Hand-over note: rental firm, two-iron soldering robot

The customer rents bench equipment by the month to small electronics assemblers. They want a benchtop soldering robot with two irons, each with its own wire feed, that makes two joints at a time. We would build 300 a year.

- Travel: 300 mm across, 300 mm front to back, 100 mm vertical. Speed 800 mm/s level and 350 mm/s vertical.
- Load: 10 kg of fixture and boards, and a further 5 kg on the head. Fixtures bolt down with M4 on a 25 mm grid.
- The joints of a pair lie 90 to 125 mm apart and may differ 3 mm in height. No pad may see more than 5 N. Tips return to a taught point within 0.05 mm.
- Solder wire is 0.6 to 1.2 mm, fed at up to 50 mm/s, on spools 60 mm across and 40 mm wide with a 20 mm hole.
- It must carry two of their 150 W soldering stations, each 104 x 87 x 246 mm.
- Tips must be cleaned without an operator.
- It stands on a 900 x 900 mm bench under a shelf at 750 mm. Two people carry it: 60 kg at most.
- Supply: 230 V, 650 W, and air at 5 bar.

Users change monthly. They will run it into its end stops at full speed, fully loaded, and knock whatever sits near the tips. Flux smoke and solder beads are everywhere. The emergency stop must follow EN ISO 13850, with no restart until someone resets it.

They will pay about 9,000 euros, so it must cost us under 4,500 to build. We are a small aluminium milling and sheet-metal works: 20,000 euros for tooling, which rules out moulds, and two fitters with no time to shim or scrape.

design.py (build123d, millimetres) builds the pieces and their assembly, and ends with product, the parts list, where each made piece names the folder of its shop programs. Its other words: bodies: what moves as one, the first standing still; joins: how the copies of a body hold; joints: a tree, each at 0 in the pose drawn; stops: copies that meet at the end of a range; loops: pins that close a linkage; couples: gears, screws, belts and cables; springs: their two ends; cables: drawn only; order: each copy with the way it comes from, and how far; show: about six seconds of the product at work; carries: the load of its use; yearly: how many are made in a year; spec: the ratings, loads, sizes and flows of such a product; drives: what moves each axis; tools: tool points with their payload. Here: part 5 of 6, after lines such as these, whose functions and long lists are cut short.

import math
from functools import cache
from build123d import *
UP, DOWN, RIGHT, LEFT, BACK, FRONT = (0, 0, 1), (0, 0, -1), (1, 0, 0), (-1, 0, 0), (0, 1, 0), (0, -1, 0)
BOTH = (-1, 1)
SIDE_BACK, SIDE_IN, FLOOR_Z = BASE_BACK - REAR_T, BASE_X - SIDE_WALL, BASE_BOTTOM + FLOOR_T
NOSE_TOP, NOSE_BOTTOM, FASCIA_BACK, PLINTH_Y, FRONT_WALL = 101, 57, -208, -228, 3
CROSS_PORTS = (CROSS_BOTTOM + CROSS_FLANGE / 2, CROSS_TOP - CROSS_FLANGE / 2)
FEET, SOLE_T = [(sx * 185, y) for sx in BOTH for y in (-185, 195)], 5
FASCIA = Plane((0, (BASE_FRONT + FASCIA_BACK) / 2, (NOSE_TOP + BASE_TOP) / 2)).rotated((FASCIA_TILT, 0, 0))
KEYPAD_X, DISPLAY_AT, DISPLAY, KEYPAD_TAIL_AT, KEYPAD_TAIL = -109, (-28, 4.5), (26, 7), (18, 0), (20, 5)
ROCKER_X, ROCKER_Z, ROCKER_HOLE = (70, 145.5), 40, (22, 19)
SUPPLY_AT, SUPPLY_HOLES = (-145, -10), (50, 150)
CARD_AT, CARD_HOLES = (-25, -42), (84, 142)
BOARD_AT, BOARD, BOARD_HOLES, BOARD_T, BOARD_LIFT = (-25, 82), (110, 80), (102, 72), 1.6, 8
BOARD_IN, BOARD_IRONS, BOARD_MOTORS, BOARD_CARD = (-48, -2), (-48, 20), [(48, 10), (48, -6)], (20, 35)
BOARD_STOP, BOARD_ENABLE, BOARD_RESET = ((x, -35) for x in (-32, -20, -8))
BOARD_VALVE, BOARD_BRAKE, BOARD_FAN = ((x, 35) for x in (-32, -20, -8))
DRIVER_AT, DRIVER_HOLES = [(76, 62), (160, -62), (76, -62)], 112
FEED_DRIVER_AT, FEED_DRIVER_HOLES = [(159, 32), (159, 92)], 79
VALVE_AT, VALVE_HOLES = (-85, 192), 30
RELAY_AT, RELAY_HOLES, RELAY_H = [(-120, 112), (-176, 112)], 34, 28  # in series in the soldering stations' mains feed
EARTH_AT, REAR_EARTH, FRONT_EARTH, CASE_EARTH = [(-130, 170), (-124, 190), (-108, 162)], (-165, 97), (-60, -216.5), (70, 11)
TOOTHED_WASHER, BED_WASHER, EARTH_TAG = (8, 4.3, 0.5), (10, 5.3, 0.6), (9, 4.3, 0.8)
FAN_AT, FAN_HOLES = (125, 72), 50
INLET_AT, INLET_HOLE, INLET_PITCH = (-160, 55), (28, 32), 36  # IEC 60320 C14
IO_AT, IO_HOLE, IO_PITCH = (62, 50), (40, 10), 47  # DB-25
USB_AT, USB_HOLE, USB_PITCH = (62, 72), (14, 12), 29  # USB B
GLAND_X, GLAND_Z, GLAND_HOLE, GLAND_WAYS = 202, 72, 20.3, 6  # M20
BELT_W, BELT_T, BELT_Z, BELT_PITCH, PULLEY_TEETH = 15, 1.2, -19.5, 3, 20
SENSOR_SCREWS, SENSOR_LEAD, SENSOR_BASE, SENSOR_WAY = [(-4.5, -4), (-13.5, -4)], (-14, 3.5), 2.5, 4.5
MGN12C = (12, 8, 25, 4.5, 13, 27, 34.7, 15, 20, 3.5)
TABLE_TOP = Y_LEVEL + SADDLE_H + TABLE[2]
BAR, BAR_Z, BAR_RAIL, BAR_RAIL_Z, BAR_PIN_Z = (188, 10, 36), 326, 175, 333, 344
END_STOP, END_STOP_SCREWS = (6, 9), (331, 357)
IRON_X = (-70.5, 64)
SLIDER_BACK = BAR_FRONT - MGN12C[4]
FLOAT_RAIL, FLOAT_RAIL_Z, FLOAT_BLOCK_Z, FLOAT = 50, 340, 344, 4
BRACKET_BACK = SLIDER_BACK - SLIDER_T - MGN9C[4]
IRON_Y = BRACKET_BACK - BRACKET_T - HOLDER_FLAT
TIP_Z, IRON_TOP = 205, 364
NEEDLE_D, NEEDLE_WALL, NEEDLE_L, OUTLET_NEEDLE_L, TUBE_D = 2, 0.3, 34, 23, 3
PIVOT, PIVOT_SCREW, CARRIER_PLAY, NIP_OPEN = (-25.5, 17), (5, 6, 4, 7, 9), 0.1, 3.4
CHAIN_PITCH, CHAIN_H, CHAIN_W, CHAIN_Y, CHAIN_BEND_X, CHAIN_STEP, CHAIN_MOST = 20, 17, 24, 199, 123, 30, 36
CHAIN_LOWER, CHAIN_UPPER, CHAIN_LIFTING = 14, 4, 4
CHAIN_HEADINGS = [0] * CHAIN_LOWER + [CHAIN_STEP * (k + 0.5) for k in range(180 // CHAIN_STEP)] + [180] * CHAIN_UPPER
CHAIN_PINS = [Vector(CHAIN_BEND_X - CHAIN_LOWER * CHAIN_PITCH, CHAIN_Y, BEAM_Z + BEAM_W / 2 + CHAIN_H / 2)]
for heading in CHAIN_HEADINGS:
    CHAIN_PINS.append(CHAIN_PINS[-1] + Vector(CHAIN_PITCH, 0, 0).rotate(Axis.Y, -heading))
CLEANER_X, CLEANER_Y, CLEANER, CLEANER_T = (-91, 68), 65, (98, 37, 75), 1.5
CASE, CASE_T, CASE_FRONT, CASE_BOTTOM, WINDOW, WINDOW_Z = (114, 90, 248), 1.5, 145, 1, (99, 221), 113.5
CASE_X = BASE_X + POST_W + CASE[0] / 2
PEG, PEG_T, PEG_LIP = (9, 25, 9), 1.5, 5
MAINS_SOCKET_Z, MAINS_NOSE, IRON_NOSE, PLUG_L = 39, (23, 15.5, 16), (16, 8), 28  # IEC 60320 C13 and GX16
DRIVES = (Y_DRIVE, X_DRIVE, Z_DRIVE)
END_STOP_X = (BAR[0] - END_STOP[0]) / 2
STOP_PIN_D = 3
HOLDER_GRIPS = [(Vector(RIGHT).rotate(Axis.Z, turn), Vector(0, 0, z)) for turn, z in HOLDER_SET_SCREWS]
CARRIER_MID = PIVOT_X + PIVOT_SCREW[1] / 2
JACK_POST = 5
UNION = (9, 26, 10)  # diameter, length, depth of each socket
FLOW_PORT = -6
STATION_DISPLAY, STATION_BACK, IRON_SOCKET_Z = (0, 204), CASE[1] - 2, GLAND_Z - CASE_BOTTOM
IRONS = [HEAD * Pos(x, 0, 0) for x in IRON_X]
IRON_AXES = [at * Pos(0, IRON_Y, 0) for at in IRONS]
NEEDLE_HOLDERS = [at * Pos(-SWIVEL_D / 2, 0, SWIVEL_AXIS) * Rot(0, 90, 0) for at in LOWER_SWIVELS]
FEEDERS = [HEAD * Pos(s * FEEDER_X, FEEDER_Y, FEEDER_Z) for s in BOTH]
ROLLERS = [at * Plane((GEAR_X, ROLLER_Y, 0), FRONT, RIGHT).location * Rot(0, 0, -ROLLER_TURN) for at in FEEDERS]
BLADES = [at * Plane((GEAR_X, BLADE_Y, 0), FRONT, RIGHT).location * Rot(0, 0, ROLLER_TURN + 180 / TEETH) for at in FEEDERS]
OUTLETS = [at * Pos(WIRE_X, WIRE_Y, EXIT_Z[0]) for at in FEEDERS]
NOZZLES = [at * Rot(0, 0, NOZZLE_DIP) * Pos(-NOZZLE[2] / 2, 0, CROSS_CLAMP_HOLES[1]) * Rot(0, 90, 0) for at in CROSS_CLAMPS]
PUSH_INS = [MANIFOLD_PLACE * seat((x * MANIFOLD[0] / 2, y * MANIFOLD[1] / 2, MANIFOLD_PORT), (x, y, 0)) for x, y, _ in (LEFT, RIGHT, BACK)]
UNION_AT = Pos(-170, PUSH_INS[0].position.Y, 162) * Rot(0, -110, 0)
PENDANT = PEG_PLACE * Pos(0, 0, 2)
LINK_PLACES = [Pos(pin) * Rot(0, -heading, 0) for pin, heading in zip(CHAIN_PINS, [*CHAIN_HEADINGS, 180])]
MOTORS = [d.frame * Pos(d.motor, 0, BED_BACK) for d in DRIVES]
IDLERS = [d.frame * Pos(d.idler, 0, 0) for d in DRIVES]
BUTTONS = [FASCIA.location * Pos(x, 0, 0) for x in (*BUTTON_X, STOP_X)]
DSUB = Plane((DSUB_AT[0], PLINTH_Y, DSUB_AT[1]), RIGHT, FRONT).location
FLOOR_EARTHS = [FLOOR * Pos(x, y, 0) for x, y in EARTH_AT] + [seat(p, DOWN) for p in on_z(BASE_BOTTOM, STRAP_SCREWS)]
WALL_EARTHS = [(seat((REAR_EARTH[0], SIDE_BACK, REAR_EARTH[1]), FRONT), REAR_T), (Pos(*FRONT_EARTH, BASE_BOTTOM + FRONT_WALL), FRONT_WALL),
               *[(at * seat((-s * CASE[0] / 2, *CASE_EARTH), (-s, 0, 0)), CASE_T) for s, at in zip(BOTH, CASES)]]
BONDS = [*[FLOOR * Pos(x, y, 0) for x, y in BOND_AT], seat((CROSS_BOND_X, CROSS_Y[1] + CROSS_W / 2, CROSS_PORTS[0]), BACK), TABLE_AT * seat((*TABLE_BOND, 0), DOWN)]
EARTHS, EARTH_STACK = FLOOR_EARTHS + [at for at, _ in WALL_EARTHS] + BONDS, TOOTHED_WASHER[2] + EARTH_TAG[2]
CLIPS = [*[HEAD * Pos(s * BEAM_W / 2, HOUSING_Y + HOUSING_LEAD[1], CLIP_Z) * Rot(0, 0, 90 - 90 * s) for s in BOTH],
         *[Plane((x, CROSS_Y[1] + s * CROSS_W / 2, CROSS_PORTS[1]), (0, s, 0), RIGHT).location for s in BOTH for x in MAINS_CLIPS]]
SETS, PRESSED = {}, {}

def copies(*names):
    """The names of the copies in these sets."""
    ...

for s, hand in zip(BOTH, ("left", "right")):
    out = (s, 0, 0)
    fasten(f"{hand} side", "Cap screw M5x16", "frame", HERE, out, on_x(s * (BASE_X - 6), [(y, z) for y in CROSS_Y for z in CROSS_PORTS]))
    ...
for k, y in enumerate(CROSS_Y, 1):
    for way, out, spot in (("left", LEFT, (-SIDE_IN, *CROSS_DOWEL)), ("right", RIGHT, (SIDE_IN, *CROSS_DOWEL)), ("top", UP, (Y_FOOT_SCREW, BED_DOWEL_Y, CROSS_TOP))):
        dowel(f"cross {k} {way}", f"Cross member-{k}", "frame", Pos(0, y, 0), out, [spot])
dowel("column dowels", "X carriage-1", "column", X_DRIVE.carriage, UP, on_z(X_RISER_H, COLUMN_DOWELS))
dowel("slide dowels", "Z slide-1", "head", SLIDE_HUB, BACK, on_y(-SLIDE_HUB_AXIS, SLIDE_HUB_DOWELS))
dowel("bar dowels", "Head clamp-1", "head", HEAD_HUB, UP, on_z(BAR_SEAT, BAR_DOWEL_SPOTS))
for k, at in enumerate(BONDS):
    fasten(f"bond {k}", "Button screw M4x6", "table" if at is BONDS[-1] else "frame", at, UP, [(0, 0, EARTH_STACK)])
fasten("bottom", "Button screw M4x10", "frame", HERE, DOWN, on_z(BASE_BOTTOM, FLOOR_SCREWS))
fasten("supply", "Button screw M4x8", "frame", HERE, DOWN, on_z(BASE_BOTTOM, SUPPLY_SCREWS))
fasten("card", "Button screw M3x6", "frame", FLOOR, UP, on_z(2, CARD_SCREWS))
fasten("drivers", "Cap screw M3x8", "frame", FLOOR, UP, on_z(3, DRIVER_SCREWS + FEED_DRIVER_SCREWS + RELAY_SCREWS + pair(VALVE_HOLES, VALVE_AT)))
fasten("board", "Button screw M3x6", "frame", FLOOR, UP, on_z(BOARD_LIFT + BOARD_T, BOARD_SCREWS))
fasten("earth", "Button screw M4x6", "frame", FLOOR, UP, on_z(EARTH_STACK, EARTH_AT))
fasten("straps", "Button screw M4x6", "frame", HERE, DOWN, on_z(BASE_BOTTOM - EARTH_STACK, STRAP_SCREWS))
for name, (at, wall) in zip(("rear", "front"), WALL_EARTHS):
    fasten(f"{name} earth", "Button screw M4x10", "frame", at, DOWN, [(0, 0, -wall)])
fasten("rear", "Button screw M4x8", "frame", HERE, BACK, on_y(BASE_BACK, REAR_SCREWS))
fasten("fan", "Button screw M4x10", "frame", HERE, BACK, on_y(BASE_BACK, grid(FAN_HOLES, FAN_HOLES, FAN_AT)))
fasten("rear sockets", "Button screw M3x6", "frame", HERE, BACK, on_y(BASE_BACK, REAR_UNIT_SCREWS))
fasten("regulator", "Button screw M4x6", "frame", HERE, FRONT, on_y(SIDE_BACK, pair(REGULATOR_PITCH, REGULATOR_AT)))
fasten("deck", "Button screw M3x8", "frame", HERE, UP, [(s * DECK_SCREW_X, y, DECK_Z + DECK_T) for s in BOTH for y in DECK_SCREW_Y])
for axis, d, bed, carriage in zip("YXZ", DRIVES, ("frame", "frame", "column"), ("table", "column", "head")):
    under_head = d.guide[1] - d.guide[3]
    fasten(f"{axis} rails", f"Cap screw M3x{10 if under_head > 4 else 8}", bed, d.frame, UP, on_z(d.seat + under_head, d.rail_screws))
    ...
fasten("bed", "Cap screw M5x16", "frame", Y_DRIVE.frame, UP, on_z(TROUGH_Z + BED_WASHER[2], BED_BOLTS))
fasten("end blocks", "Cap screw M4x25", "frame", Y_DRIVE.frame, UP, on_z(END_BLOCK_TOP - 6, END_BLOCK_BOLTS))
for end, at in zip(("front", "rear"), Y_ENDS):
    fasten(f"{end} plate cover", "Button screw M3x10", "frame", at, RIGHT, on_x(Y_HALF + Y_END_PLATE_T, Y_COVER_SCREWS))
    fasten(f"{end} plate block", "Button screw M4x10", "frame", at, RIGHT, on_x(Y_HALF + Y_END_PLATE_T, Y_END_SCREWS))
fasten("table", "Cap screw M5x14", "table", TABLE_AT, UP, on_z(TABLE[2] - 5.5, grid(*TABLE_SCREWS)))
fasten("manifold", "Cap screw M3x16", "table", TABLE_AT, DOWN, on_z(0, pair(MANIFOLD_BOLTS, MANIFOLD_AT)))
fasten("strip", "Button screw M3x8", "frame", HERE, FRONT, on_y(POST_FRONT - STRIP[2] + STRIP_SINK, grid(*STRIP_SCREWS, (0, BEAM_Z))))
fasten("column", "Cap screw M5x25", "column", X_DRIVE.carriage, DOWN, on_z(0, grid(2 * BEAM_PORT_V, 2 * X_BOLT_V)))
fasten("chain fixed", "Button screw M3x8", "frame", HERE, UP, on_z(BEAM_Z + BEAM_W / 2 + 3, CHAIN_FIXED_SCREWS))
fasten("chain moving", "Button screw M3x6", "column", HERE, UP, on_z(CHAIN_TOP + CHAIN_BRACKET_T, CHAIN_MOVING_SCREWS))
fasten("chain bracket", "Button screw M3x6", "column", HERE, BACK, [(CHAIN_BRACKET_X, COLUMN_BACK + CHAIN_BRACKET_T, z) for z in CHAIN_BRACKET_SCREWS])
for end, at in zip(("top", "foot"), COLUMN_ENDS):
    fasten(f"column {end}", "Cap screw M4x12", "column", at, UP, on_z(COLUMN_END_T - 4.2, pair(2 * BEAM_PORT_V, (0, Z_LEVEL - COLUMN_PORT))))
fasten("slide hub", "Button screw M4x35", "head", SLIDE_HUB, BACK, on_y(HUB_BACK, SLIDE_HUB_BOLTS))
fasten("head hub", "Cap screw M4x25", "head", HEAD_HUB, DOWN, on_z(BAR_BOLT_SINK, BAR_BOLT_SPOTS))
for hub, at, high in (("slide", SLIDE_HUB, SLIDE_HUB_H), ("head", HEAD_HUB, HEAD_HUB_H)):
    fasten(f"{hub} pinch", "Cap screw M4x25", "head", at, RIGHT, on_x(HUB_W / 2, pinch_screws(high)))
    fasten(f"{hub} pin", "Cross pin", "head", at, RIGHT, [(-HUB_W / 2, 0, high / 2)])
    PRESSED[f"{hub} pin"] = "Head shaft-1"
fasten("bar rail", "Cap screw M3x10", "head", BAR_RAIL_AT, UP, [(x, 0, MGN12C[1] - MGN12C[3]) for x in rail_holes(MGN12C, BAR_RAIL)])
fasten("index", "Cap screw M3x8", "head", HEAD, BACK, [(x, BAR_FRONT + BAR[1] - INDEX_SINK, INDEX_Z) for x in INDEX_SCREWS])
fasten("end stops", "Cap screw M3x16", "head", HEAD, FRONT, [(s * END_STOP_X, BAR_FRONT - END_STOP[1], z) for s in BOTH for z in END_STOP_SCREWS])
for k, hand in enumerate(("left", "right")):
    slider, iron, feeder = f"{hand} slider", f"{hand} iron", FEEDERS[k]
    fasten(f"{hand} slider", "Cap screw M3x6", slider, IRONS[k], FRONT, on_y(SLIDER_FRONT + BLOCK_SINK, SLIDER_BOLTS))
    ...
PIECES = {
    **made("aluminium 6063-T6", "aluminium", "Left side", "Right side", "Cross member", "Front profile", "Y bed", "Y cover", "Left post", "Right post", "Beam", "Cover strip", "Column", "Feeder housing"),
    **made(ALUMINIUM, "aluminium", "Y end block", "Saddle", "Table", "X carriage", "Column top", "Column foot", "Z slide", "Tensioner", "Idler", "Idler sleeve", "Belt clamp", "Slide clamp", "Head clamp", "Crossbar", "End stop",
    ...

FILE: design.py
for piece, _, _ in SETS.values():
    kind, _, size = piece.rpartition(" ")
    if piece not in PIECES:
        PIECES[piece] = {"bought": {"Cap screw": "ISO4762", "Button screw": "ISO7380", "Set screw": "ISO4026"}[kind] + " " + size}


def some(piece, *numbers):
    return [f"{piece}-{k}" for k in numbers]


def one(k, *pieces):
    return [f"{piece}-{k}" for piece in pieces]


def both(*pieces):
    return one(1, *pieces) + one(2, *pieces)


HANDS = list(enumerate(("left", "right"), 1))
AXES = list(enumerate("YXZ", 1))
STATORS, ROTORS = ["Axis motor-1", "Axis motor-2", "Brake motor-1"], ["Axis rotor-1", "Axis rotor-2", "Brake rotor-1"]
LINK_COUNT = len(CHAIN_HEADINGS)
BENDING = range(CHAIN_LOWER - CHAIN_LIFTING + 1, LINK_COUNT + 1)
LINK_BODY = {BENDING[0] - 1: "frame", **{k: f"chain link {k}" for k in BENDING}}

BODIES = {
    "frame": [],
    "table": [*one(1, "Saddle", "Table", "Belt clamp", "Clamp plate", "Flag", "Manifold", "Left cleaner stand", "Right cleaner stand", "Cleaner stud", "Hose union"), *one(len(EARTHS), "Toothed washer", "Earth tag"), *some("Y block", 1, 2, 3, 4), *some("Push-in fitting", 1, 2, 3), *some("Clinch nut", 1, 2, 3, 4),
              *both("Cleaner box", "Cleaner tray", "Nozzle bracket", "Nozzle rod", "Cross clamp", "Air nozzle", "Flow valve")],
    "column": [*one(1, "X carriage", "Column", "Column top", "Column foot", "Column cover", "Brake motor", "Z belt", "Chain bracket", "Chain moving end"), *some("X block", 1, 2, 3, 4),
               *one(2, "Belt clamp", "Clamp plate", "Flag"), *one(3, "Tensioner", "Idler pin", "Idler sleeve", "Idler washer", "Belt keeper", "Home sensor", "Sensor grommet"), *some("Idler inner ring", 5, 6), *some("Tensioner washer", 5, 6),
               *both("Z rail", "Cable clip", "Feeder housing", "Feeder plate", "Outer wall", "Motor wall", "Upper lid", "Lower lid", "Feeder foot", "Lid catch", "Feed motor", "Nip spring",
                     "Entry guide", "Entry tube", "Exit guide", "Outlet", "Outlet needle", "Spool pin"),
               *[c for piece in ("Housing lid", "Spool washer") for c in some(piece, 1, 2, 3, 4)], *some("Lead grommet", *range(1, 7))],
    "head": [*one(1, "Z slide", "Slide clamp", "Head shaft", "Head clamp", "Crossbar", "Index strip", "Stop pin", "Pitch rail"), *one(3, "Belt clamp", "Clamp plate", "Flag"), *some("Z block", 1, 2, 3, 4), *both("End stop")],
    **{f"{axis} rotor": [ROTORS[k - 1], f"Pulley-{k}"] for k, axis in AXES},
    **{f"{axis} idler": [f"Idler-{k}", *some("Idler outer ring", 2 * k - 1, 2 * k)] for k, axis in AXES},
    **{f"{hand} slider": one(k, "Slider", "Pitch block", "Float rail", "Iron spring") for k, hand in HANDS},
    **{f"{hand} iron": [*one(k, "Float block", "Iron bracket", "Iron holder", "Collar plate", "Iron", "Clamp ring", "Needle rod", "Needle link", "Needle holder", "Needle"), *some("Swivel", k, k + 2)] for k, hand in HANDS},
    **{f"{hand} roller": one(k, "Feed rotor", "Feed roller", "Wire pulley") for k, hand in HANDS},
    **{f"{hand} carrier": [*one(k, "Blade carrier", "Blade pin", "Blade washer"), *some("Blade inner ring", 2 * k - 1, 2 * k)] for k, hand in HANDS},
    **{f"{hand} blade": [*one(k, "Blade gear", "Blade"), *some("Blade outer ring", 2 * k - 1, 2 * k)] for k, hand in HANDS},
    **{LINK_BODY[k]: [f"Chain link-{k}"] for k in BENDING},
}
for name, (_, body, _) in SETS.items():
    BODIES[body] += copies(name) if body != "frame" else []

JOINS = [
    ["Keypad-1", "Front profile-1", "glue"], ["Stop pin-1", "Crossbar-1", "press"], ["Pendant-1", "Pendant peg-1", "rests"],
    *[[pin, host, "press"] for name, host in PRESSED.items() for pin in copies(name)],
    *[[*one(k, plug, "Soldering station"), "press"] for k, _ in HANDS for plug in ("Mains plug", "Iron plug")],
    *[[f"Cleaner tray-{k}", f"{hand.title()} cleaner stand-1", "rests"] for k, hand in HANDS], ["Cleaner stud-1", "Left cleaner stand-1", "press"],
    # The cleaner boxes are welded (TIG) to their stands, along the rear corners.
    ["Cleaner box-1", "Left cleaner stand-1", "weld"], ["Cleaner box-2", "Right cleaner stand-1", "weld"],
    *[[f"Clinch nut-{k}", f"Cleaner box-{(k + 1) // 2}", "press"] for k in (1, 2, 3, 4)],
    *[[f"Grommet-{k}", "Rear panel-1", "snap"] for k in (1, 2)],
    *[[f"Lead grommet-{k}", f"Housing lid-{k}" if k < 5 else f"Upper lid-{k - 4}", "snap"] for k in range(1, 7)],
    ["Slot grommet-1", "Left side-1", "press"], ["Slot grommet-2", "Right side-1", "press"], ["Exit grommet-1", "Left post-1", "press"], ["Exit grommet-2", "Right post-1", "press"],
    *[[f"Sensor grommet-{k}", bed, "press"] for k, bed in enumerate(("Y bed-1", "Beam-1", "Column-1"), 1)],
    *[[f"Cable clip-{k + 1}", "Cross member-2", "glue"] for k in range(2, len(CLIPS))],
    ["Earth stud-1", "Left controller case-1", "press"], ["Earth stud-2", "Right controller case-1", "press"],
    ["Pendant peg-1", "Left controller case-1", "weld"], ["Head shaft-1", "Slide clamp-1", "clamp"], ["Head shaft-1", "Head clamp-1", "clamp"],
    *[[f"Idler pin-{k}", f"Tensioner-{k}", "press"] for k, _ in AXES],
    *[[f"Idler outer ring-{k}", f"Idler-{(k + 1) // 2}", "press"] for k in range(1, 7)],
    *[[f"Blade outer ring-{k}", f"Blade gear-{(k + 1) // 2}", "press"] for k in range(1, 5)],
    *[join for k, _ in HANDS for join in (
        [f"Rocker switch-{k}", "Front profile-1", "snap"], [f"Cable clip-{k}", "Column-1", "glue"], [*one(k, "Needle rod", "Clamp ring"), "clamp"],
        [*one(k, "Needle", "Needle holder"), "solder"], [*one(k, "Outlet needle", "Outlet"), "solder"], [*one(k, "Blade pin", "Blade carrier"), "press"])],
    # Retaining compound holds blade and pulley against their shoulders: a press fit would close the seat under them.
    *[[*one(k, "Blade", "Blade gear"), "glue"] for k, _ in HANDS], *[[*one(k, "Wire pulley", "Feed roller"), "glue"] for k, _ in HANDS],
]


def point(at, x=0, y=0, z=0):
    return [round(v, 3) for v in (at * Pos(x, y, z)).position]


def joint(name, kind, on, moves, at, axis, **more):
    return {"name": name, "type": kind, "on": on, "moves": moves, "at": at, "axis": list(axis), **more}


def chain_bend(k, shift=0):
    """The angle at the rear pin of link k when the bend has rolled on by shift links."""
    heading = lambda j: CHAIN_HEADINGS[min(max(j - 1 - shift, 0), LINK_COUNT - 1)]
    return heading(k) - heading(k - 1)


BEDS, CARRIED = ("frame", "frame", "column"), ("table", "column", "head")
PITCH_ENDS = ((STOP_PIN_D + MGN12C[6]) / 2, END_STOP_X - (END_STOP[0] + MGN12C[6]) / 2)
PITCH_RANGES = [sorted(round(s * end - x, 2) for end in PITCH_ENDS) for s, x in zip(BOTH, IRON_X)]
# The tips end their stroke just over the table. From Z_CLEAR up they pass over the cleaners; lower down, taught limits keep them off.
Z_CLEAR = TABLE_TOP + CLEANER[2] + 10 - TIP_Z
JOINTS = [
    *[joint(axis, "slide", BEDS[k - 1], CARRIED[k - 1], point(d.carriage), d.direction, range=[-d.half - d.pose, d.half - d.pose], **({"after": {"Z": Z_CLEAR}} if axis == "Y" else {}))
      for (k, axis), d in zip(AXES, DRIVES)],
    *[joint(f"{axis} motor", "hinge", BEDS[k - 1], f"{axis} rotor", point(MOTORS[k - 1]), d.normal) for (k, axis), d in zip(AXES, DRIVES)],
    *[joint(f"{axis} idler", "hinge", BEDS[k - 1], f"{axis} idler", point(IDLERS[k - 1], z=BELT_Z), d.normal) for (k, axis), d in zip(AXES, DRIVES)],
    *[j for k, hand in HANDS for j in (
        joint(f"{hand} pitch", "slide", "head", f"{hand} slider", point(IRONS[k - 1], 0, SLIDER_BACK, BAR_RAIL_Z), RIGHT, range=PITCH_RANGES[k - 1], holds_by=[*copies(f"{hand} lock"), "Index strip-1"]),
        joint(f"{hand} float", "slide", f"{hand} slider", f"{hand} iron", point(IRONS[k - 1], 0, BRACKET_BACK, FLOAT_BLOCK_Z), UP, range=[0, FLOAT]),
        joint(f"{hand} feed", "hinge", "column", f"{hand} roller", point(ROLLERS[k - 1]), RIGHT),
        joint(f"{hand} nip", "hinge", "column", f"{hand} carrier", point(FEEDERS[k - 1], CARRIER_MID, *PIVOT), LEFT, range=[0, NIP_OPEN]),
        joint(f"{hand} blade", "hinge", f"{hand} carrier", f"{hand} blade", point(BLADES[k - 1]), RIGHT))],
    *[joint(f"chain {k}", "hinge", LINK_BODY[k - 1], LINK_BODY[k], point(LINK_PLACES[k - 1]), FRONT, range=[-chain_bend(k), CHAIN_MOST - chain_bend(k)], limp=True) for k in BENDING],
]
STRUCK = (("Y end block-1", "Y end block-2"), ("Left post-1", "Right post-1"), ("Column foot-1", "Column top-1"))
STOPS = [
    *[{"joint": axis, "at": s * d.half - d.pose, "between": [copies(f"{axis} {end} buffers")[0], face]} for (k, axis), d in zip(AXES, DRIVES) for s, end, face in zip(BOTH, ("low", "high"), STRUCK[k - 1])],
    *[stop for k, hand in HANDS for stop in (
        {"joint": f"{hand} pitch", "at": PITCH_RANGES[k - 1][k - 1], "between": one(k, "Pitch block", "End stop")},
        {"joint": f"{hand} pitch", "at": PITCH_RANGES[k - 1][2 - k], "between": [f"Pitch block-{k}", "Stop pin-1"]},
        {"joint": f"{hand} nip", "at": 0, "between": [*copies(f"{hand} depth"), f"Feeder plate-{k}"]},
        {"joint": f"{hand} nip", "at": NIP_OPEN, "between": one(k, "Blade carrier", "Feeder plate")},
        {"joint": f"{hand} float", "at": 0, "between": [*copies(f"{hand} spring"), f"Slider-{k}"]},
        {"joint": f"{hand} float", "at": FLOAT, "between": one(k, "Iron bracket", "Slider")})],
]
# A turn of a pulley moves its carriage 60 mm: 1.2 N m holds 125 N; 0.9 N m gives 94 N at 350 mm/s, and 0.65 N m gives 68 N at 800 mm/s.
COUPLES = [
    *[{"follows": f"{axis} motor", "drive": axis, "ratio": -360 / (PULLEY_TEETH * BELT_PITCH), "between": one(k, "Pulley", "Belt clamp"), "belt": f"{axis} belt-1"} for k, axis in AXES],
    *[{"follows": f"{axis} idler", "drive": f"{axis} motor", "between": one(k, "Idler", "Pulley"), "belt": f"{axis} belt-1"} for k, axis in AXES],
    *[{"follows": f"{hand} blade", "drive": f"{hand} feed", "ratio": -1, "between": one(k, "Blade gear", "Feed roller")} for k, hand in HANDS],
]


def put(names, way, travel=40):
    return {"put": [names] if isinstance(names, str) else names, "from": [round(v, 4) for v in way], "travel": travel}


def first(*names):
    return {"put": list(names)}


def via(names, *path):
    return {"put": [names] if isinstance(names, str) else names, "path": [list(move) for move in path]}


def screw(*names):
    """Drives the screws of these sets, which all point one way."""
    piece, _, spots = SETS[names[0]]
    return put(copies(*names), Plane(spots[0]).z_dir, 40)


def group(name, *steps):
    return {"group": name, "steps": list(steps)}


def along(at, way=UP):
    return list((at * Pos(way)).position - at.position)

def drive_steps(k, axis, bed, carriage, *more):
    """Builds one axis on its bed: sensor, motor, idler, belt and its clamp, guides and carriage."""
    d = DRIVES[k - 1]
    out, back, rings = d.normal, -d.normal, (2 * k - 1, 2 * k)
    blocks = [f"{axis} block-{n + 1}" for n in range(len(d.blocks))]
    return [
        group(f"{axis} motor", first(STATORS[k - 1], ROTORS[k - 1]), put(f"Pulley-{k}", out), screw(f"{axis} pulley"), screw(f"{axis} pulley side")),
        group(f"{axis} idler", first(f"Idler-{k}"), put(one(rings[0], "Idler inner ring", "Idler outer ring"), out), put(f"Idler sleeve-{k}", out), put(one(rings[1], "Idler inner ring", "Idler outer ring"), out)),
        group(f"{axis} tensioner", first(f"Tensioner-{k}"), put(f"Idler pin-{k}", back)),
        group(f"{axis} clamp", first(f"Belt clamp-{k}"), put(f"Flag-{k}", along(d.frame, FRONT)), screw(f"{axis} flag")),
        group(f"{axis} carriage", first(carriage), screw(f"{axis} low buffers"), screw(f"{axis} high buffers")),
        group(f"{axis} axis", first(bed), put(f"Sensor grommet-{k}", back), put(f"Home sensor-{k}", out), screw(f"{axis} sensor"), put(f"@{axis} motor", back, 60), screw(f"{axis} motor"),
              put(f"@{axis} tensioner", back, 50), put(some("Tensioner washer", *rings), back), screw(f"{axis} tensioner"), put(f"@{axis} idler", out),
              {"put": [f"{axis} belt-1"], "in_place": "wound"},  # the closed belt is hooked round the pulley and slid onto the idler while the tensioner is slack
              put(f"Idler washer-{k}", out), put(f"Belt keeper-{k}", out), screw(f"{axis} idler"), screw(f"{axis} jack"),
              put(f"@{axis} clamp", out), put(f"Clamp plate-{k}", out), via(copies(f"{axis} clamp plate"), Vector(along(d.frame, BACK)) * 10, out * 40),
              put(both(f"{axis} rail"), out), screw(f"{axis} rails"), put(blocks[::2], -d.direction, 340), put(blocks[1::2], d.direction, 340),
              put(f"@{axis} carriage", out), screw(f"{axis} blocks"), screw(f"{axis} clamp"), *more),
    ]


def feeder_steps(k, hand):
    rings = (2 * k - 1, 2 * k)
    return [
        group(f"{hand} roller", first(f"Feed roller-{k}"), put(f"Wire pulley-{k}", RIGHT)),
        group(f"{hand} feed motor", first(f"Motor wall-{k}"), put(one(k, "Feed motor", "Feed rotor"), LEFT), screw(f"{hand} feed motor"), put(f"@{hand} roller", RIGHT)),
        group(f"{hand} blade wheel", first(f"Blade gear-{k}"), put(f"Blade-{k}", RIGHT), *[put(one(n, "Blade inner ring", "Blade outer ring"), RIGHT) for n in rings]),
        group(f"{hand} blade", first(f"Blade carrier-{k}"), screw(f"{hand} spring seat"), put(f"Blade pin-{k}", RIGHT), put(f"@{hand} blade wheel", LEFT), put(f"Blade washer-{k}", LEFT), screw(f"{hand} blade")),
        group(f"{hand} outlet", first(f"Outlet-{k}"), put(f"Outlet needle-{k}", UP)),
        group(f"{hand} feeder foot", first(f"Feeder foot-{k}"), put(f"Lid catch-{k}", FRONT), screw(f"{hand} catch")),
        group(f"{hand} feeder", first(f"Feeder plate-{k}"), put(f"@{hand} feed motor", FRONT, 60), put(f"Outer wall-{k}", FRONT, 60), screw(f"{hand} walls"),
              put(one(k, "Entry guide", "Exit guide"), FRONT, 60), put(f"@{hand} feeder foot", FRONT, 60), screw(f"{hand} guides"),
              put(f"Nip spring-{k}", FRONT), put(f"@{hand} blade", FRONT, 60), screw(f"{hand} pivot"), screw(f"{hand} depth"), screw(f"{hand} roller"),
              put(one(k, "Upper lid", "Lower lid"), FRONT, 60), screw(f"{hand} lids"), put(f"Lead grommet-{k + 4}", UP),
              put(f"Entry tube-{k}", UP), screw(f"{hand} entry"), put(f"@{hand} outlet", DOWN), screw(f"{hand} exit"),
              put(f"Spool washer-{2 * k - 1}", FRONT), put(f"Spool pin-{k}", FRONT), screw(f"{hand} spool back"), put(f"Spool washer-{2 * k}", FRONT), screw(f"{hand} spool front")),
        put(f"Feeder housing-{k}", (2 * k - 3, 0, 0)), screw(f"{hand} housing"),
        put(f"Housing lid-{k + 1}", DOWN), screw(f"{hand} housing lower"), put(f"Housing lid-{3 * k - 2}", UP), screw(f"{hand} housing upper"), put(f"Lead grommet-{k + 1}", DOWN, 15), put(f"Lead grommet-{3 * k - 2}", UP),
        put(f"@{hand} feeder", FRONT, 60), screw(f"{hand} feeder plate"),
    ]


def iron_steps(k, hand):
    return [
        group(f"{hand} needle", first(f"Needle holder-{k}"), put(f"Needle-{k}", along(NEEDLE_HOLDERS[k - 1]))),
        group(f"{hand} needle arm", first(f"Needle rod-{k}"), put(f"Swivel-{k}", DOWN), screw(f"{hand} upper swivel"), put(f"Needle link-{k}", FRONT),
              put(f"Swivel-{k + 2}", BACK), screw(f"{hand} link"), put(f"@{hand} needle", along(NEEDLE_HOLDERS[k - 1], DOWN)), screw(f"{hand} lower swivel")),
        group(f"{hand} holder", first(f"Iron holder-{k}"), put(f"Collar plate-{k}", DOWN), screw(f"{hand} collar"), put(f"Clamp ring-{k}", UP, 60), screw(f"{hand} ring side"), screw(f"{hand} ring front"), put(f"Iron bracket-{k}", BACK), screw(f"{hand} holder"),
              put(f"@{hand} needle arm", DOWN, 60), screw(f"{hand} rod")),
        put(f"Slider-{k}", FRONT), screw(f"{hand} slider"), put(f"Float rail-{k}", FRONT), screw(f"{hand} float rail"), put(f"Float block-{k}", DOWN, 60),
        put(f"@{hand} holder", FRONT), screw(f"{hand} bracket"), put(f"Iron spring-{k}", FRONT, 30), screw(f"{hand} spring"), screw(f"{hand} lock"),
        put(f"Iron-{k}", UP, 140), *[screw(f"{hand} iron {n}") for n in range(len(HOLDER_GRIPS))],
    ]


def earth_steps(k, stud):
    """A stud of its own for a wall's earth wire; the toothed washer bites through paint and anodising."""
    out, n = along(WALL_EARTHS[k - 1][0]), len(FLOOR_EARTHS) + k
    return [put(stud, [-v for v in out], 15), put(f"Toothed washer-{n}", out, 10), put(f"Earth tag-{n}", out, 10), put(f"Earth nut-{k}", out, 10)]


def bond_steps(k):
    out, n = along(BONDS[k]), len(EARTHS) - len(BONDS) + k + 1
    return [put(f"Toothed washer-{n}", out, 10), put(f"Earth tag-{n}", out, 10), put(copies(f"bond {k}"), out, 10)]


def cleaner_steps(k, hand):
    return [
        group(f"{hand} box", first(f"Cleaner box-{k}"), put(some("Clinch nut", 2 * k - 1, 2 * k), RIGHT, 5)),
        group(f"{hand} cleaner", first(f"{hand.title()} cleaner stand-1"), *[put("Cleaner stud-1", UP, 15)] * (hand == "left"), put(f"@{hand} box", FRONT)),
        group(f"{hand} nozzle", first(f"Cross clamp-{k}"), put(f"Air nozzle-{k}", along(NOZZLES[k - 1], DOWN)), screw(f"{hand} nozzle"), put(f"Flow valve-{k}", along(NOZZLES[k - 1], DOWN))),
    ]


def cleaner_on_table(k, hand):
    return [put(f"@{hand} cleaner", UP), screw(f"{hand} cleaner"), put(f"Nozzle bracket-{k}", LEFT), screw(f"{hand} nozzle bracket"), put(f"Nozzle rod-{k}", UP), screw(f"{hand} nozzle rod"), put(f"Cleaner tray-{k}", UP, 80)]


ORDER = [
    *[group(f"cross {k}", first(f"Cross member-{k}"), *[screw(f"cross {k} {way}") for way in ("left", "right", "top")]) for k in (1, 2)],
    first("Left side-1"), put("@cross 1", RIGHT), put("@cross 2", RIGHT), screw("left side"), put("Right side-1", RIGHT), screw("right side"), put("Bottom plate-1", DOWN), screw("bottom"),
    put(some("Foot nut", 1, 2, 3, 4), DOWN), *[put(one(k + 1, "Foot", "Foot sole"), DOWN) for k in range(len(FEET))], *[step for k in range(len(BONDS) - 1) for step in bond_steps(k)],
    put([*one(1, "Power supply", "Motion card", "Air valve"), *some("Toothed washer", 1, 2, 3), *some("Axis driver", 1, 2, 3), *both("Feeder driver", "Iron relay"), *some("Board spacer", 1, 2, 3, 4)], UP, 100),
    screw("supply"), screw("card"), screw("drivers"), put(some("Earth tag", 1, 2, 3), UP), screw("earth"), put(some("Toothed washer", 4, 5), DOWN, 10), put(some("Earth tag", 4, 5), DOWN, 10), screw("straps"),
    put(some("Cable clip", 3, 4), FRONT, 10), put(some("Cable clip", 5, 6), BACK, 10), put("Slot grommet-1", RIGHT, 15), put("Slot grommet-2", LEFT, 15), put("Relay board-1", UP, 100), screw("board"),
    group("front", first("Front profile-1"), put([*some("Push button", 1, 2, 3, 4, 5), "Stop button-1", "Stop head-1"], FASCIA.z_dir), put(some("Button nut", *range(1, 7)), -FASCIA.z_dir, 34),
          put(one(1, "Keypad", "Keypad display"), FASCIA.z_dir), put(["Rocker switch-1", "Green rocker-1"], FRONT), put(["Rocker switch-2", "Red rocker-1"], FRONT),
          put("Pendant socket-1", BACK), put(both("Jack post"), FRONT), *earth_steps(2, copies("front earth"))),
    put("@front", FRONT), put("Front cap-1", LEFT), put("Front cap-2", RIGHT), screw("left cap side", "left cap front"), screw("right cap side", "right cap front"),
    screw("left post dowels"), screw("right post dowels"), put("Left post-1", LEFT), screw("left post"), put("Exit grommet-1", RIGHT, 15),
    *drive_steps(2, "X", "Beam-1", "X carriage-1", screw("left beam dowels"), screw("right beam dowels"), screw("column dowels")), put("@X axis", RIGHT), screw("left beam"),
    put("Right post-1", RIGHT), screw("right post"), screw("right beam"), put("Exit grommet-2", BACK, 15),
    # The harness is drawn through the posts, and all leads are plugged into card, board and drivers, before the Y axis covers them.
    *drive_steps(1, "Y", "Y bed-1", "Saddle-1"), put("@Y axis", UP, 100), put(some("Bed washer", 1, 2, 3, 4), UP), screw("bed"), put(both("Y end block"), UP), screw("end blocks"),
    put(both("Deck"), BACK, 450), screw("deck"),
    group("rear", first("Rear panel-1"), put(one(1, "Fan", "Mains inlet", "IO socket", "USB socket"), FRONT), screw("fan", "rear sockets"), put("Air regulator-1", BACK), screw("regulator"), put(both("Grommet"), BACK),
          put(both("Cable gland"), BACK), put(both("Gland nut"), FRONT), *earth_steps(1, copies("rear earth"))),
    put("@rear", BACK, 60), screw("rear"),
    put("Y cover-1", UP), put("Y end plate-1", UP), screw("front plate block", "front plate cover"), put("Y end plate-2", UP), screw("rear plate block", "rear plate cover"),
    *[step for k, hand in HANDS for step in cleaner_steps(k, hand)],
    group("table", first("Table-1"), *bond_steps(len(BONDS) - 1), put("Manifold-1", UP), screw("manifold"), *[put(f"Push-in fitting-{k + 1}", along(at)) for k, at in enumerate(PUSH_INS)],
          *[step for k, hand in HANDS[::-1] for step in cleaner_on_table(k, hand)], *[step for _, hand in HANDS for step in (put(f"@{hand} nozzle", UP), screw(f"{hand} cross clamp"))]),
    put("@table", UP), screw("table"), put("Hose union-1", LEFT),
    put(both("Post cap"), UP), screw("left post cap", "right post cap"), put("Cover strip-1", FRONT), screw("strip"),
    *drive_steps(3, "Z", "Column-1", "Z slide-1", put(copies("slide dowels"), FRONT)),
    put("@Z axis", FRONT, 140), screw("column"), put("Slide clamp-1", FRONT), screw("slide hub"),
    put("Column foot-1", DOWN), screw("column foot"), put("Head shaft-1", UP, 330), screw("slide pin"), screw("slide pinch"),
    put("Column top-1", UP), screw("column top"), put("Cable clip-1", LEFT), put("Cable clip-2", RIGHT),
    group("head clamp", first("Head clamp-1"), screw("bar dowels")),
    group("head", first("Crossbar-1"), put("Stop pin-1", FRONT), put("Index strip-1", FRONT), screw("index"), put("Pitch rail-1", FRONT), screw("bar rail"),
          put("Pitch block-1", LEFT, 60), put("Pitch block-2", RIGHT, 60), put(both("End stop"), FRONT), screw("end stops"), put("@head clamp", DOWN), screw("head hub")),
    put("@head", DOWN, 70), screw("head pin"), screw("head pinch"),
    *[step for k, hand in HANDS for step in feeder_steps(k, hand)],
    put("Column cover-1", FRONT, 60), screw("left column cover"), screw("right column cover"),
    *[step for k, hand in HANDS[::-1] for step in iron_steps(k, hand)],
    put("Chain bracket-1", BACK), screw("chain bracket"), put("Chain fixed end-1", UP), screw("chain fixed"),
    *[{"put": [f"Chain link-{k + 1}"], "in_place": "opened"} for k in range(LINK_COUNT)], {"put": ["Chain moving end-1"], "in_place": "opened"}, screw("chain moving"),
    group("left case", first("Left controller case-1"), put("Pendant peg-1", FRONT), *earth_steps(3, "Earth stud-1")), group("right case", first("Right controller case-1"), *earth_steps(4, "Earth stud-2")),
    *[step for k, hand in HANDS for step in (put(f"@{hand} case", (2 * k - 3, 0, 0)), screw(f"{hand} case"), put(one(k, "Soldering station", "Station display"), BACK, 100), screw(f"{hand} station"))],
    put(both("Mains plug", "Iron plug"), BACK), via(one(1, "Pendant", "Pendant face", "Pendant bezel", "Pendant screen", "Pendant keys"), (0, 0, PEG_LIP + 0.5), (0, -40, 0)),
    put("Pendant plug-1", FRONT), put(both("Plug screw"), FRONT),
]


def laid(body, d, *corners):
    """Points of a cable along straight runs, its corners rounded to a good three diameters."""
    spots = [Vector(p) for p in corners]
    ways = [(b - a).normalized() for a, b in zip(spots, spots[1:])]
    points = [(spots[0], ways[0])]
    for spot, before, after in zip(spots[1:], ways, ways[1:]):
        back = 3.1 * d * math.tan(math.radians(before.get_angle(after)) / 2)
        points += [(spot - before * back, before), (spot + after * back, after)]
    return [[body, [round(v, 2) for v in p], [round(v, 4) for v in way]] for p, way in [*points, (spots[-1], ways[-1])]]


def draped(body, *points):
    """Points of a free loop; the first and the last only set its directions."""
    spots = [Vector(p) for p in points]
    return [[body, list(p), [round(v, 4) for v in ((p - a).normalized() + (b - p).normalized()).normalized()]] for a, p, b in zip(spots, spots[1:], spots[2:])]


def held(body, at, way=UP, z=0):
    return [[body, point(at, z=z), [round(v, 4) for v in along(at, way)]]]


def cable(d, finish, *parts):
    return {"d": d, "finish": finish, "through": [p for part in parts for p in part]}


def wire(d, *corners, finish="grey rubber"):
    return cable(d, finish, laid("frame", d, *corners))


def twin(d, apart, *corners):
    """Two single cores, side by side."""
    return [wire(d, *[Vector(p) + Vector(apart) * s / 2 for p in corners], finish=finish) for s, finish in zip(BOTH, ("red rubber", "black rubber"))]


def jumper(d, start, end, z, finish="grey rubber"):
    """From one terminal up, across and down to another."""
    return wire(d, start, (*start[:2], z), (*end[:2], z), end, finish=finish)


def to_column(d, approach, slot, bore, exit_z, lane):
    """Into the left post, up its bore, over the beam and through the drag chain."""
    (y, z), (x, back), (across, inward) = slot, bore, lane
    rise, mouth = x + 32, CHAIN_PINS[0] + Vector(0, across, inward + 2.5)
    points = laid("frame", d, *approach, (-205, y, z), (x, y, z), (x, y, 150), (x, back, 300), (x, back, exit_z), (rise, back, exit_z), (rise, back, exit_z + 38), mouth - (30, 0, 0), mouth - (12, 0, 0))
    for k in (1, *range(BENDING[0] - 1, LINK_COUNT + 2)):
        points += held(LINK_BODY.get(k, "column" if k > 1 else "frame"), LINK_PLACES[k - 1] * Pos(CHAIN_PITCH / 2 if k <= LINK_COUNT else 0, across, inward), RIGHT)
    return points


def from_chain(d, lane, *corners):
    y, z = CHAIN_Y + lane[0], CHAIN_PINS[-1].Z - lane[1]
    return laid("column", d, (CHAIN_PINS[-1].X - 4, y, z), (corners[0], y, z), *corners[1:])


def on_board(x, y):
    return BOARD_AT[0] + x, BOARD_AT[1] + y, FLOOR_Z + BOARD_LIFT + BOARD_T + 9


def on_card(side, y):
    return CARD_AT[0] + side * 43, y, FLOOR_Z + 32


def on_driver(k, along_row):
    if k < len(DRIVER_AT):
        return DRIVER_AT[k][0] + 31, DRIVER_AT[k][1] + along_row, FLOOR_Z + 38
    x, y = FEED_DRIVER_AT[k - len(DRIVER_AT)]
    return x + along_row * 0.6, y + 20.5, FLOOR_Z + 28


def on_supply(k):
    return SUPPLY_AT[0] + 9.5 * (k - 4), SUPPLY_AT[1] + 100, FLOOR_Z + 16


def on_relay(k, x, y):
    return RELAY_AT[k][0] + x, RELAY_AT[k][1] + y, FLOOR_Z + RELAY_H


def above(p, z):
    return *p[:2], z


def down_to(p, z):
    return above(p, z), p


def up_from(p, z):
    return p, above(p, z)


# Supply rails
#   230 V 3 A: fused inlet > red rocker (both poles) > power supply, and from its terminals through two relays in series > both soldering stations. Earth: inlet > bottom plate > supply, and a wire each to the rear panel,
#   the front profile, both controller cases, the rear cross member and the table; each station takes earth in its mains lead. Toothed washers and bare threads
#   bond the Y bed to both cross members; the bare stainless decks are screwed into bare threads of the bed.
#   24 V 14.6 A: supply > relay board, fuse 10 A. Thin leads have self-resetting fuses of 0.5 A: one for the motion card (0.2 A, with keypad, pendant and sensors),
#   one for the fan (0.1 A), one for the stop loop, and one for brake and valve.
#   24 V 8 A motor rail, for five drivers, the Z brake and the air valve: through two relays in series. The first charges the rail through a resistor, and the second then bridges that.
#   Their coils run through the stop button and the green rocker; the button beside the stop picks them up and they hold themselves, so nothing restarts without it.
#   The coils of the two relays in the stations' mains feed lie in the same loop, beside the first relay's coil.
#   The stop button's second contact tells the card, which also reads the rail back: a rail that stays up is reported as a welded relay.
# Y, X and Z motors, 4 A a phase: axis drivers 1, 2 and 3, 4 x 0.5 mm2, direct, up the right post, and up the left post and through the chain.
# Feed motors, 1.2 A: feeder drivers, 4 x 0.25 mm2 through the chain. Each driver takes step and direction from the card.
# Z brake 0.2 A and air valve 0.13 A: a transistor each on the board, switched by the card. A third relay lets the brake open only when the rail has stood
#   above 20 V for a second or more, and drops it with the stop loop or a sagging rail, while the drivers still hold.
# Three home sensors, four buttons, keypad, pendant, IO and USB: the card's inputs. The axes run open loop, without encoders.
# Irons, 24 V 6.3 A with sensor and earth: each from its own station, through the left post and the chain.
# Leads end in keyed plugs at board, drivers, motors, stations and irons; their crimped contacts pass the glands and grommets before the housings are clipped on.
# Air, 5 bar in 4 mm tube: regulator > valve > loop behind the base > manifold on the table > both nozzles.
LEAD, HOSE, EARTH = "black rubber", "#d8dee4 plastic", "#b4c81e plastic"
INLET_END, TAG_R = (INLET_AT[0], SIDE_BACK - 36, INLET_AT[1]), EARTH_TAG[0] / 2
TAGS = [Vector(point(at, z=1.9)) for at in EARTHS]
RED_END, GREEN_END = ((x, PLINTH_Y + 21, ROCKER_Z) for x in ROCKER_X[::-1])
IRON_LANES, FEED_LANES, MOTOR_LANE, BRAKE_LANE, SENSOR_LANE = [(-5.8, 2.6), (-0.3, 2.6)], [(-6, -3.2), (-2, -3.2)], (5.4, 2.6), (6, -3.2), (2.5, -3.2)
STATION_ENDS, MAINS_Z = [(s * CASE_X, CASE_FRONT + STATION_BACK + PLUG_L, GLAND_Z) for s in BOTH], CASE_BOTTOM + MAINS_SOCKET_Z
Y_SENSOR_Y, X_SENSOR_X, Z_SENSOR_Z = (point(d.frame, d.sensor + SENSOR_LEAD[0])[k] for k, d in zip((1, 0, 2), DRIVES))
CLIPPED_Y, CLIPPED_Z = [point(CLIPS[k], 4.5)[1] for k in (2, -1)], CROSS_PORTS[1]
MAINS_X, IRON_LEAD_X = (GLAND_X + s * GLAND_WAYS / 2 for s in BOTH)
CABLES = [
    # Mains and earth
    wire(5, Vector(INLET_END) + (-6, 0, 8), (-166, 170, 63), (-188, 145, 66), (-188, -168, 66), (150, -168, 44.5), Vector(RED_END) + (4.5, 0, 4.5), finish=LEAD),
    wire(5, Vector(RED_END) + (-4.5, 0, -4.5), (141, -175, 35.5), (-179, -175, 66), (-179, 90, 66), Vector(on_supply(0)) + (4, 0, 0), finish=LEAD),
    wire(2.5, Vector(INLET_END) + (6, 0, -8), (-154, 182, 47), TAGS[0] + (-20, 0, 0), TAGS[0] + (-TAG_R, 0, 0), finish=EARTH),
    wire(2.5, TAGS[0] + (0, -TAG_R, 0), TAGS[0] + (0, -13, 0), (-142, 157, 56), (-142, 110, 56), *down_to(on_supply(2), 60), finish=EARTH),
    wire(2.5, TAGS[1] + (0, TAG_R, 0), TAGS[1] + (0, 18, 0), (-124, 222, 72), TAGS[5] + (16, 0, -2), TAGS[5] + (TAG_R, 0, 0), finish=EARTH),
    wire(2.5, TAGS[2] + (TAG_R, 0, 0), (-81, TAGS[2].Y, 32), (-81, -185, 32), (-81, FRONT_EARTH[1], 34), TAGS[6] + (-TAG_R, 0, 0), finish=EARTH),
    *[wire(2.5, plate + (0, TAG_R, 0), (plate.X, 240, plate.Z), (case.X, 240, case.Z), case + (0, TAG_R, 0), finish=EARTH) for plate, case in zip(TAGS[3:5], TAGS[7:9])],
    wire(2.5, TAGS[9] + (-TAG_R, 0, 0), TAGS[9] + (-20, 0, 0), TAGS[11] + (20, 0, 0), TAGS[11] + (TAG_R, 0, 0), finish=EARTH),
    cable(2.5, EARTH, laid("frame", 2.5, TAGS[10] + (0, TAG_R, 0), TAGS[10] + (0, 14, 0), (-48, 222, 46), (-48, 260, 46)), draped("frame", (-48, 260, 46), (-50, 328, 54), (-60, 370, 98), (-72, 325, 140)),
          laid("table", 2.5, TAGS[12] + (0, 70, 0), TAGS[12] + (0, TAG_R, 0))),
    jumper(4, on_supply(1), on_relay(0, -10, -6), 72, LEAD),
    jumper(4, on_relay(0, 0, 6), on_relay(1, 10, -6), 72, LEAD),
    jumper(2.5, on_board(*BOARD_IRONS), on_relay(0, 9, 0), 66),
    jumper(2.5, on_relay(0, 3, 0), on_relay(1, 9, 0), 66),
    *[wire(5, *up_from(on_relay(1, 4 * s, 6), z), *way, (s * MAINS_X, 205, GLAND_Z), (s * MAINS_X, 280, GLAND_Z), (s * 235, 280, MAINS_Z), (s * CASE_X, 280, MAINS_Z), (s * CASE_X, STATION_ENDS[0][1], MAINS_Z), finish=LEAD)
      for s, z, way in ((-1, 98, [(-185, 165, 98)]), (1, CLIPPED_Z, [(-150, CLIPPED_Y[0], CLIPPED_Z), (115, CLIPPED_Y[0], CLIPPED_Z), (150, 120, 98), (190, 165, 98)]))],
    # 24 V
    jumper(4, on_supply(7), on_board(*BOARD_IN), 72, "red rubber"),
    jumper(3, on_board(*BOARD_CARD), on_card(1, 10), 72),
    *[jumper(3, on_board(*BOARD_MOTORS[k in (1, 2, 3)]), on_driver(k, 12), 77, "red rubber") for k in range(5)],
    *[jumper(2.5, on_card(1, y), on_driver(k, -30), 82) for k, y in enumerate((-5, -60, -72, -30, -18))],
    *twin(1.6, (2, 0, 0), (FAN_AT[0] - 27, SIDE_BACK - 15, 60), (FAN_AT[0] - 27, 180, 60), (75, 160, 66), (75, 108, 66), *down_to(on_board(*BOARD_FAN), 66)),
    *twin(1.6, (4, 0, 0), (VALVE_AT[0], VALVE_AT[1] - 11, 68), (VALVE_AT[0], 120, 68), *down_to(on_board(*BOARD_VALVE), 68)),
    # Controls
    *[wire(2, point(at, z=-26), point(at, z=-47), (50 + 3 * k, -160, 70), (50 + 3 * k, -120, 70), *down_to(on_card(1, -98 + 4 * k), 70)) for k, at in enumerate(BUTTONS[:-2])],
    *twin(1.8, (4, 0, 0), point(BUTTONS[-2], z=-26), point(BUTTONS[-2], z=-47), (95, -160, 64), (95, 26, 64), *down_to(on_board(*BOARD_RESET), 64)),
    *twin(1.8, (5, 0, 0), point(BUTTONS[-1], z=-32), point(BUTTONS[-1], z=-50), (85, -160, 68), (85, -110, 68), (85, 20, 72), *down_to(on_board(*BOARD_STOP), 72)),
    wire(2, point(BUTTONS[-1], 0, 3.5, -32), point(BUTTONS[-1], 0, 3.5, -46), (65, -160, 70), (65, -120, 70), *down_to(on_card(1, -78), 70)),
    *twin(1.8, (8, 0, 0), GREEN_END, (GREEN_END[0], -188, ROCKER_Z), (78, -160, 68), (78, 28, 68), *down_to(on_board(*BOARD_ENABLE), 68)),
    *twin(2.5, (6, 0, 0), point(FASCIA.location, KEYPAD_X + KEYPAD_TAIL_AT[0], 0, -9), point(FASCIA.location, KEYPAD_X + KEYPAD_TAIL_AT[0], 0, -48), (-80, -120, 70), *down_to(on_card(-1, -80), 70)),
    wire(3, point(DSUB, z=-13), point(DSUB, z=-45), (-68, -162, 71), *down_to(on_card(-1, -94), 71)),
    *[wire(3, (at[0], SIDE_BACK - deep, at[1]), (at[0], 190, at[1]), (x, 160, 71), (x, 30, 71), *down_to(on_card(1, y), 71)) for at, deep, x, y in ((IO_AT, 10, 62, 0), (USB_AT, 18, 56, 5))],
    # Y and X axes
    wire(5, *up_from(on_driver(0, 38), 100), (107, 169.8, 100), (50, 169.8, 36), (8, 169.8, 36), finish=LEAD),
    wire(2.5, (-3.5, Y_SENSOR_Y, 92), (-3.5, Y_SENSOR_Y, 70), (-55, Y_SENSOR_Y, 70), (-55, 30, 70), *down_to(on_card(-1, 8), 70)),
    wire(5, *up_from(on_driver(1, 38), 98), (205, 160, 98), (205, 199, 68), (248.5, 199, 68), (248.5, 199, 456), (248.5, 264, 456), (248.5, 264, 421), (171.8, 264, 421), (171.8, 264, 450), finish=LEAD),
    wire(2.5, (X_SENSOR_X, 208, 461.5), (X_SENSOR_X, 245, 461.5), (X_SENSOR_X, 245, 424), (238, 245, 424), (247, 245, 466), (247, 206, 466), (247, 206, 82), (212, 206, 82), (212, 160, 104), (90, 15, 104), (75, 15, 76), *down_to(on_card(1, 14), 76)),
    # Z axis
    cable(5, LEAD, to_column(5, [*up_from(on_driver(2, 38), 83), (-95, -24, 83), (-115, 20, 100), (-115, 175, 100)], (206, 86), (-242.8, 224.5), 473, MOTOR_LANE), from_chain(5, MOTOR_LANE, 18, (18, 214, 546.5), (-14, 214, 546.5))),
    cable(2.5, LEAD, to_column(2.5, [*up_from(on_board(*BOARD_BRAKE), 76), (-100, 108, 76), (-135, 118, 92), (-135, 175, 92)], (201.5, 60), (-252.4, 220.2), 485, BRAKE_LANE), from_chain(2.5, BRAKE_LANE, 15, (15, 235, 578), (3, 235, 578))),
    cable(2.5, LEAD, to_column(2.5, [*up_from(on_card(-1, -4), 76), (-100, -4, 76), (-140, 40, 92), (-140, 175, 92)], (198, 60), (-252.4, 217.2), 485, SENSOR_LANE),
          from_chain(2.5, SENSOR_LANE, 11, (11, 200.5, Z_SENSOR_Z), (-25.5, 200.5, Z_SENSOR_Z), (-25.5, 158, Z_SENSOR_Z))),
    # Feed motors: the leads arch over the inner corners of the plates.
    cable(3.5, LEAD, to_column(3.5, [*up_from(on_driver(3, 38), 80), (-95, 52.5, 80), (-122, 80, 100), (-122, 175, 100)], (206, 79), (-247.2, 224.8), 479, FEED_LANES[0]),
          from_chain(3.5, FEED_LANES[0], 14, (14, 192, 623), (-58, 185, 623), (-58, 150, 632)),
          draped("column", (-58, 150, 632), (-60, 138, 643), (-63, 126, 651), (-71, 115, 646), (-87, 110, 627), (-103, 108, 612), (-121, 105, 602), (-128, 105, 588), (-128, 105, 570)), laid("column", 3.5, (-128, 105, 580), (-128, 105, 564))),
    cable(3.5, LEAD, to_column(3.5, [*up_from(on_driver(4, 38), 76), (-95, 115, 76), (-128, 118, 100), (-128, 175, 100)], (206, 73), (-251, 224.8), 484, FEED_LANES[1]),
          from_chain(3.5, FEED_LANES[1], 9, (9, 196, 629), (14, 150, 632)),
          draped("column", (14, 150, 632), (16, 138, 643), (20, 126, 651), (24, 114, 644), (26, 108, 626), (33, 105, 604), (36, 105, 588), (36, 105, 570)), laid("column", 3.5, (36, 105, 580), (36, 105, 564))),
    # Irons: through the feeder housings, down the column and in a loop for the Z travel.
    cable(5, LEAD, to_column(5, [STATION_ENDS[0], (-CASE_X, 288, GLAND_Z), (-IRON_LEAD_X, 288, GLAND_Z)], (199, 72), (-242.8, 218.3), 473, IRON_LANES[0]),
          from_chain(5, IRON_LANES[0], 18, (18, 192, 529), (-100, 188, 529), (-100, 145, 529), (-72, 145, 492), (-72, 145, 460), (-67.5, 145, 430), (-67.5, 145, 394)),
          draped("column", (-67.5, 145, 394), (-75, 136, 370), (-92, 122, 358), (-113, 108, 362)),
          draped("left iron", (-113, 108, 362), (-128, 84, 378), (-124, 59, 392), (-108, 39, 393), (-95, 28, 380), (-92.5, IRON_Y, IRON_TOP)), held("left iron", IRON_AXES[0], DOWN, IRON_TOP)),
    cable(5, LEAD, to_column(5, [STATION_ENDS[1], (CASE_X, 288, GLAND_Z), (IRON_LEAD_X, 288, GLAND_Z), (IRON_LEAD_X, 215, GLAND_Z), (185, CLIPPED_Y[1], CLIPPED_Z), (-175, CLIPPED_Y[1], CLIPPED_Z)], (199, 66), (-248.2, 218.3), 479, IRON_LANES[1]),
          from_chain(5, IRON_LANES[1], 20, (20, 197, 532), (54, 180, 532), (54, 145, 532), (28, 145, 492), (28, 145, 460), (23.5, 145, 430), (23.5, 145, 394)),
          draped("column", (23.5, 145, 394), (25, 139, 373), (31, 121, 364), (37, 102, 374)),
          draped("right iron", (37, 102, 374), (38, 86, 397), (38, 59, 411), (40, 33, 399), (42, IRON_Y, 378), (42, IRON_Y, IRON_TOP)), held("right iron", IRON_AXES[1], DOWN, IRON_TOP)),
    # PTFE tubes for the solder wire
    cable(TUBE_D, HOSE, held("column", OUTLETS[0], DOWN, -4), held("column", OUTLETS[0], DOWN, -20),
          draped("column", (-81, 94, 490), (-79, 89, 462), (-68, 75, 439), (-54, 58, 428), (-47, 38, 431), (-58, 20, 437), (-80, 5, 426)),
          draped("left iron", (-80, 5, 426), (-93, 3, 400), (-93, 3, 375), (-80, 5, 349), (-52, 11, 325), (-19, 17, 307), (-5, 22, 288), (-15, IRON_Y, 265), (-35, IRON_Y, 249)),
          held("left iron", NEEDLE_HOLDERS[0], UP, -14), held("left iron", NEEDLE_HOLDERS[0], UP, -4)),
    cable(TUBE_D, HOSE, held("column", OUTLETS[1], DOWN, -4), held("column", OUTLETS[1], DOWN, -20),
          draped("column", (83, 94, 490), (80, 92, 464), (69, 84, 423)),
          draped("right iron", (69, 84, 423), (54, 58, 399), (48, 38, 396), (53, 17, 407), (72, 7, 419), (99, 5, 423), (130, 7, 414), (151, 11, 389), (157, 16, 355), (149, 21, 316), (122, IRON_Y, 274), (90, IRON_Y, 245)),
          held("right iron", NEEDLE_HOLDERS[1], UP, -14), held("right iron", NEEDLE_HOLDERS[1], UP, -4)),
    # Air
    wire(4, (-93, 255, 88), (-68, 255, 88), (-85, 275, 46), (VALVE_AT[0], VALVE_AT[1] + 20, 46), finish=HOSE),
    cable(4, HOSE, laid("frame", 4, (VALVE_AT[0], VALVE_AT[1] - 20, 46), (VALVE_AT[0], 157, 46), (-52, 157, 46), (-52, 260, 46)), draped("frame", (-52, 260, 46), (-55, 330, 56), (-68, 375, 108), (-85, 330, 160)),
          held("table", PUSH_INS[2], DOWN, 70), held("table", PUSH_INS[2], DOWN, 6)),
    cable(4, HOSE, held("table", PUSH_INS[0], UP, 6), held("table", PUSH_INS[0], UP, 14), *[held("table", UNION_AT, UP, s * UNION[1] / 2) for s in BOTH],
          draped("table", (-196, 144, 157), (-203, 135, 177), (-191, 126, 202)),
          held("table", NOZZLES[0] * Pos(0, 20, FLOW_PORT), FRONT), held("table", NOZZLES[0] * Pos(0, 8, FLOW_PORT), FRONT)),
    cable(4, HOSE, held("table", PUSH_INS[1], UP, 6), held("table", PUSH_INS[1], UP, 14), draped("table", (-37, 144, 169), (-23, 137, 178), (-29, 126, 196)),
          held("table", NOZZLES[1] * Pos(0, 17, FLOW_PORT), FRONT), held("table", NOZZLES[1] * Pos(0, 8, FLOW_PORT), FRONT)),
    # The pendant's lead runs under the base.
    wire(4.5, point(DSUB, z=JACK_POST + 38), point(DSUB, z=JACK_POST + 54), (-159, -287, 2.3), (-159, -150, 2.3), (-277, 60, 2.3), point(PENDANT, 0, -226.7, 13), point(PENDANT, 0, -211, 13), finish=LEAD),
]


def travel_x(start, end):
    """Moves X from start to end, in links of chain; the chain's bend rolls along at half the speed."""
    way = 1 if end > start else -1
    free = (CHAIN_LOWER + 3, CHAIN_LOWER + 4)
    return [{"move": {"X": 2 * CHAIN_PITCH * shift, **{f"chain {k}": chain_bend(k, shift) - chain_bend(k) for k in BENDING if k not in free}}, "seconds": 0.25, "steady": True}
            for shift in range(start + way, end + way, way)]


def solder(turn):
    """Lowers both tips, feeds wire and lifts them again."""
    return [{"move": {"Z": -46}, "seconds": 0.3}, {"move": {"left feed": turn, "right feed": turn}, "seconds": 0.45}, {"move": {"Z": 0}, "seconds": 0.25}]


def clean():
    """Lifts the tips over the cleaners' walls, dips them into the air jets and returns."""
    reach = IRON_Y - point(NOZZLES[0])[1]
    return [{"move": move, "seconds": 0.3} for move in ({"Z": Z_CLEAR}, {"Y": reach}, {"Z": 11}, {"Z": Z_CLEAR}, {"Y": 0}, {"Z": 0})]
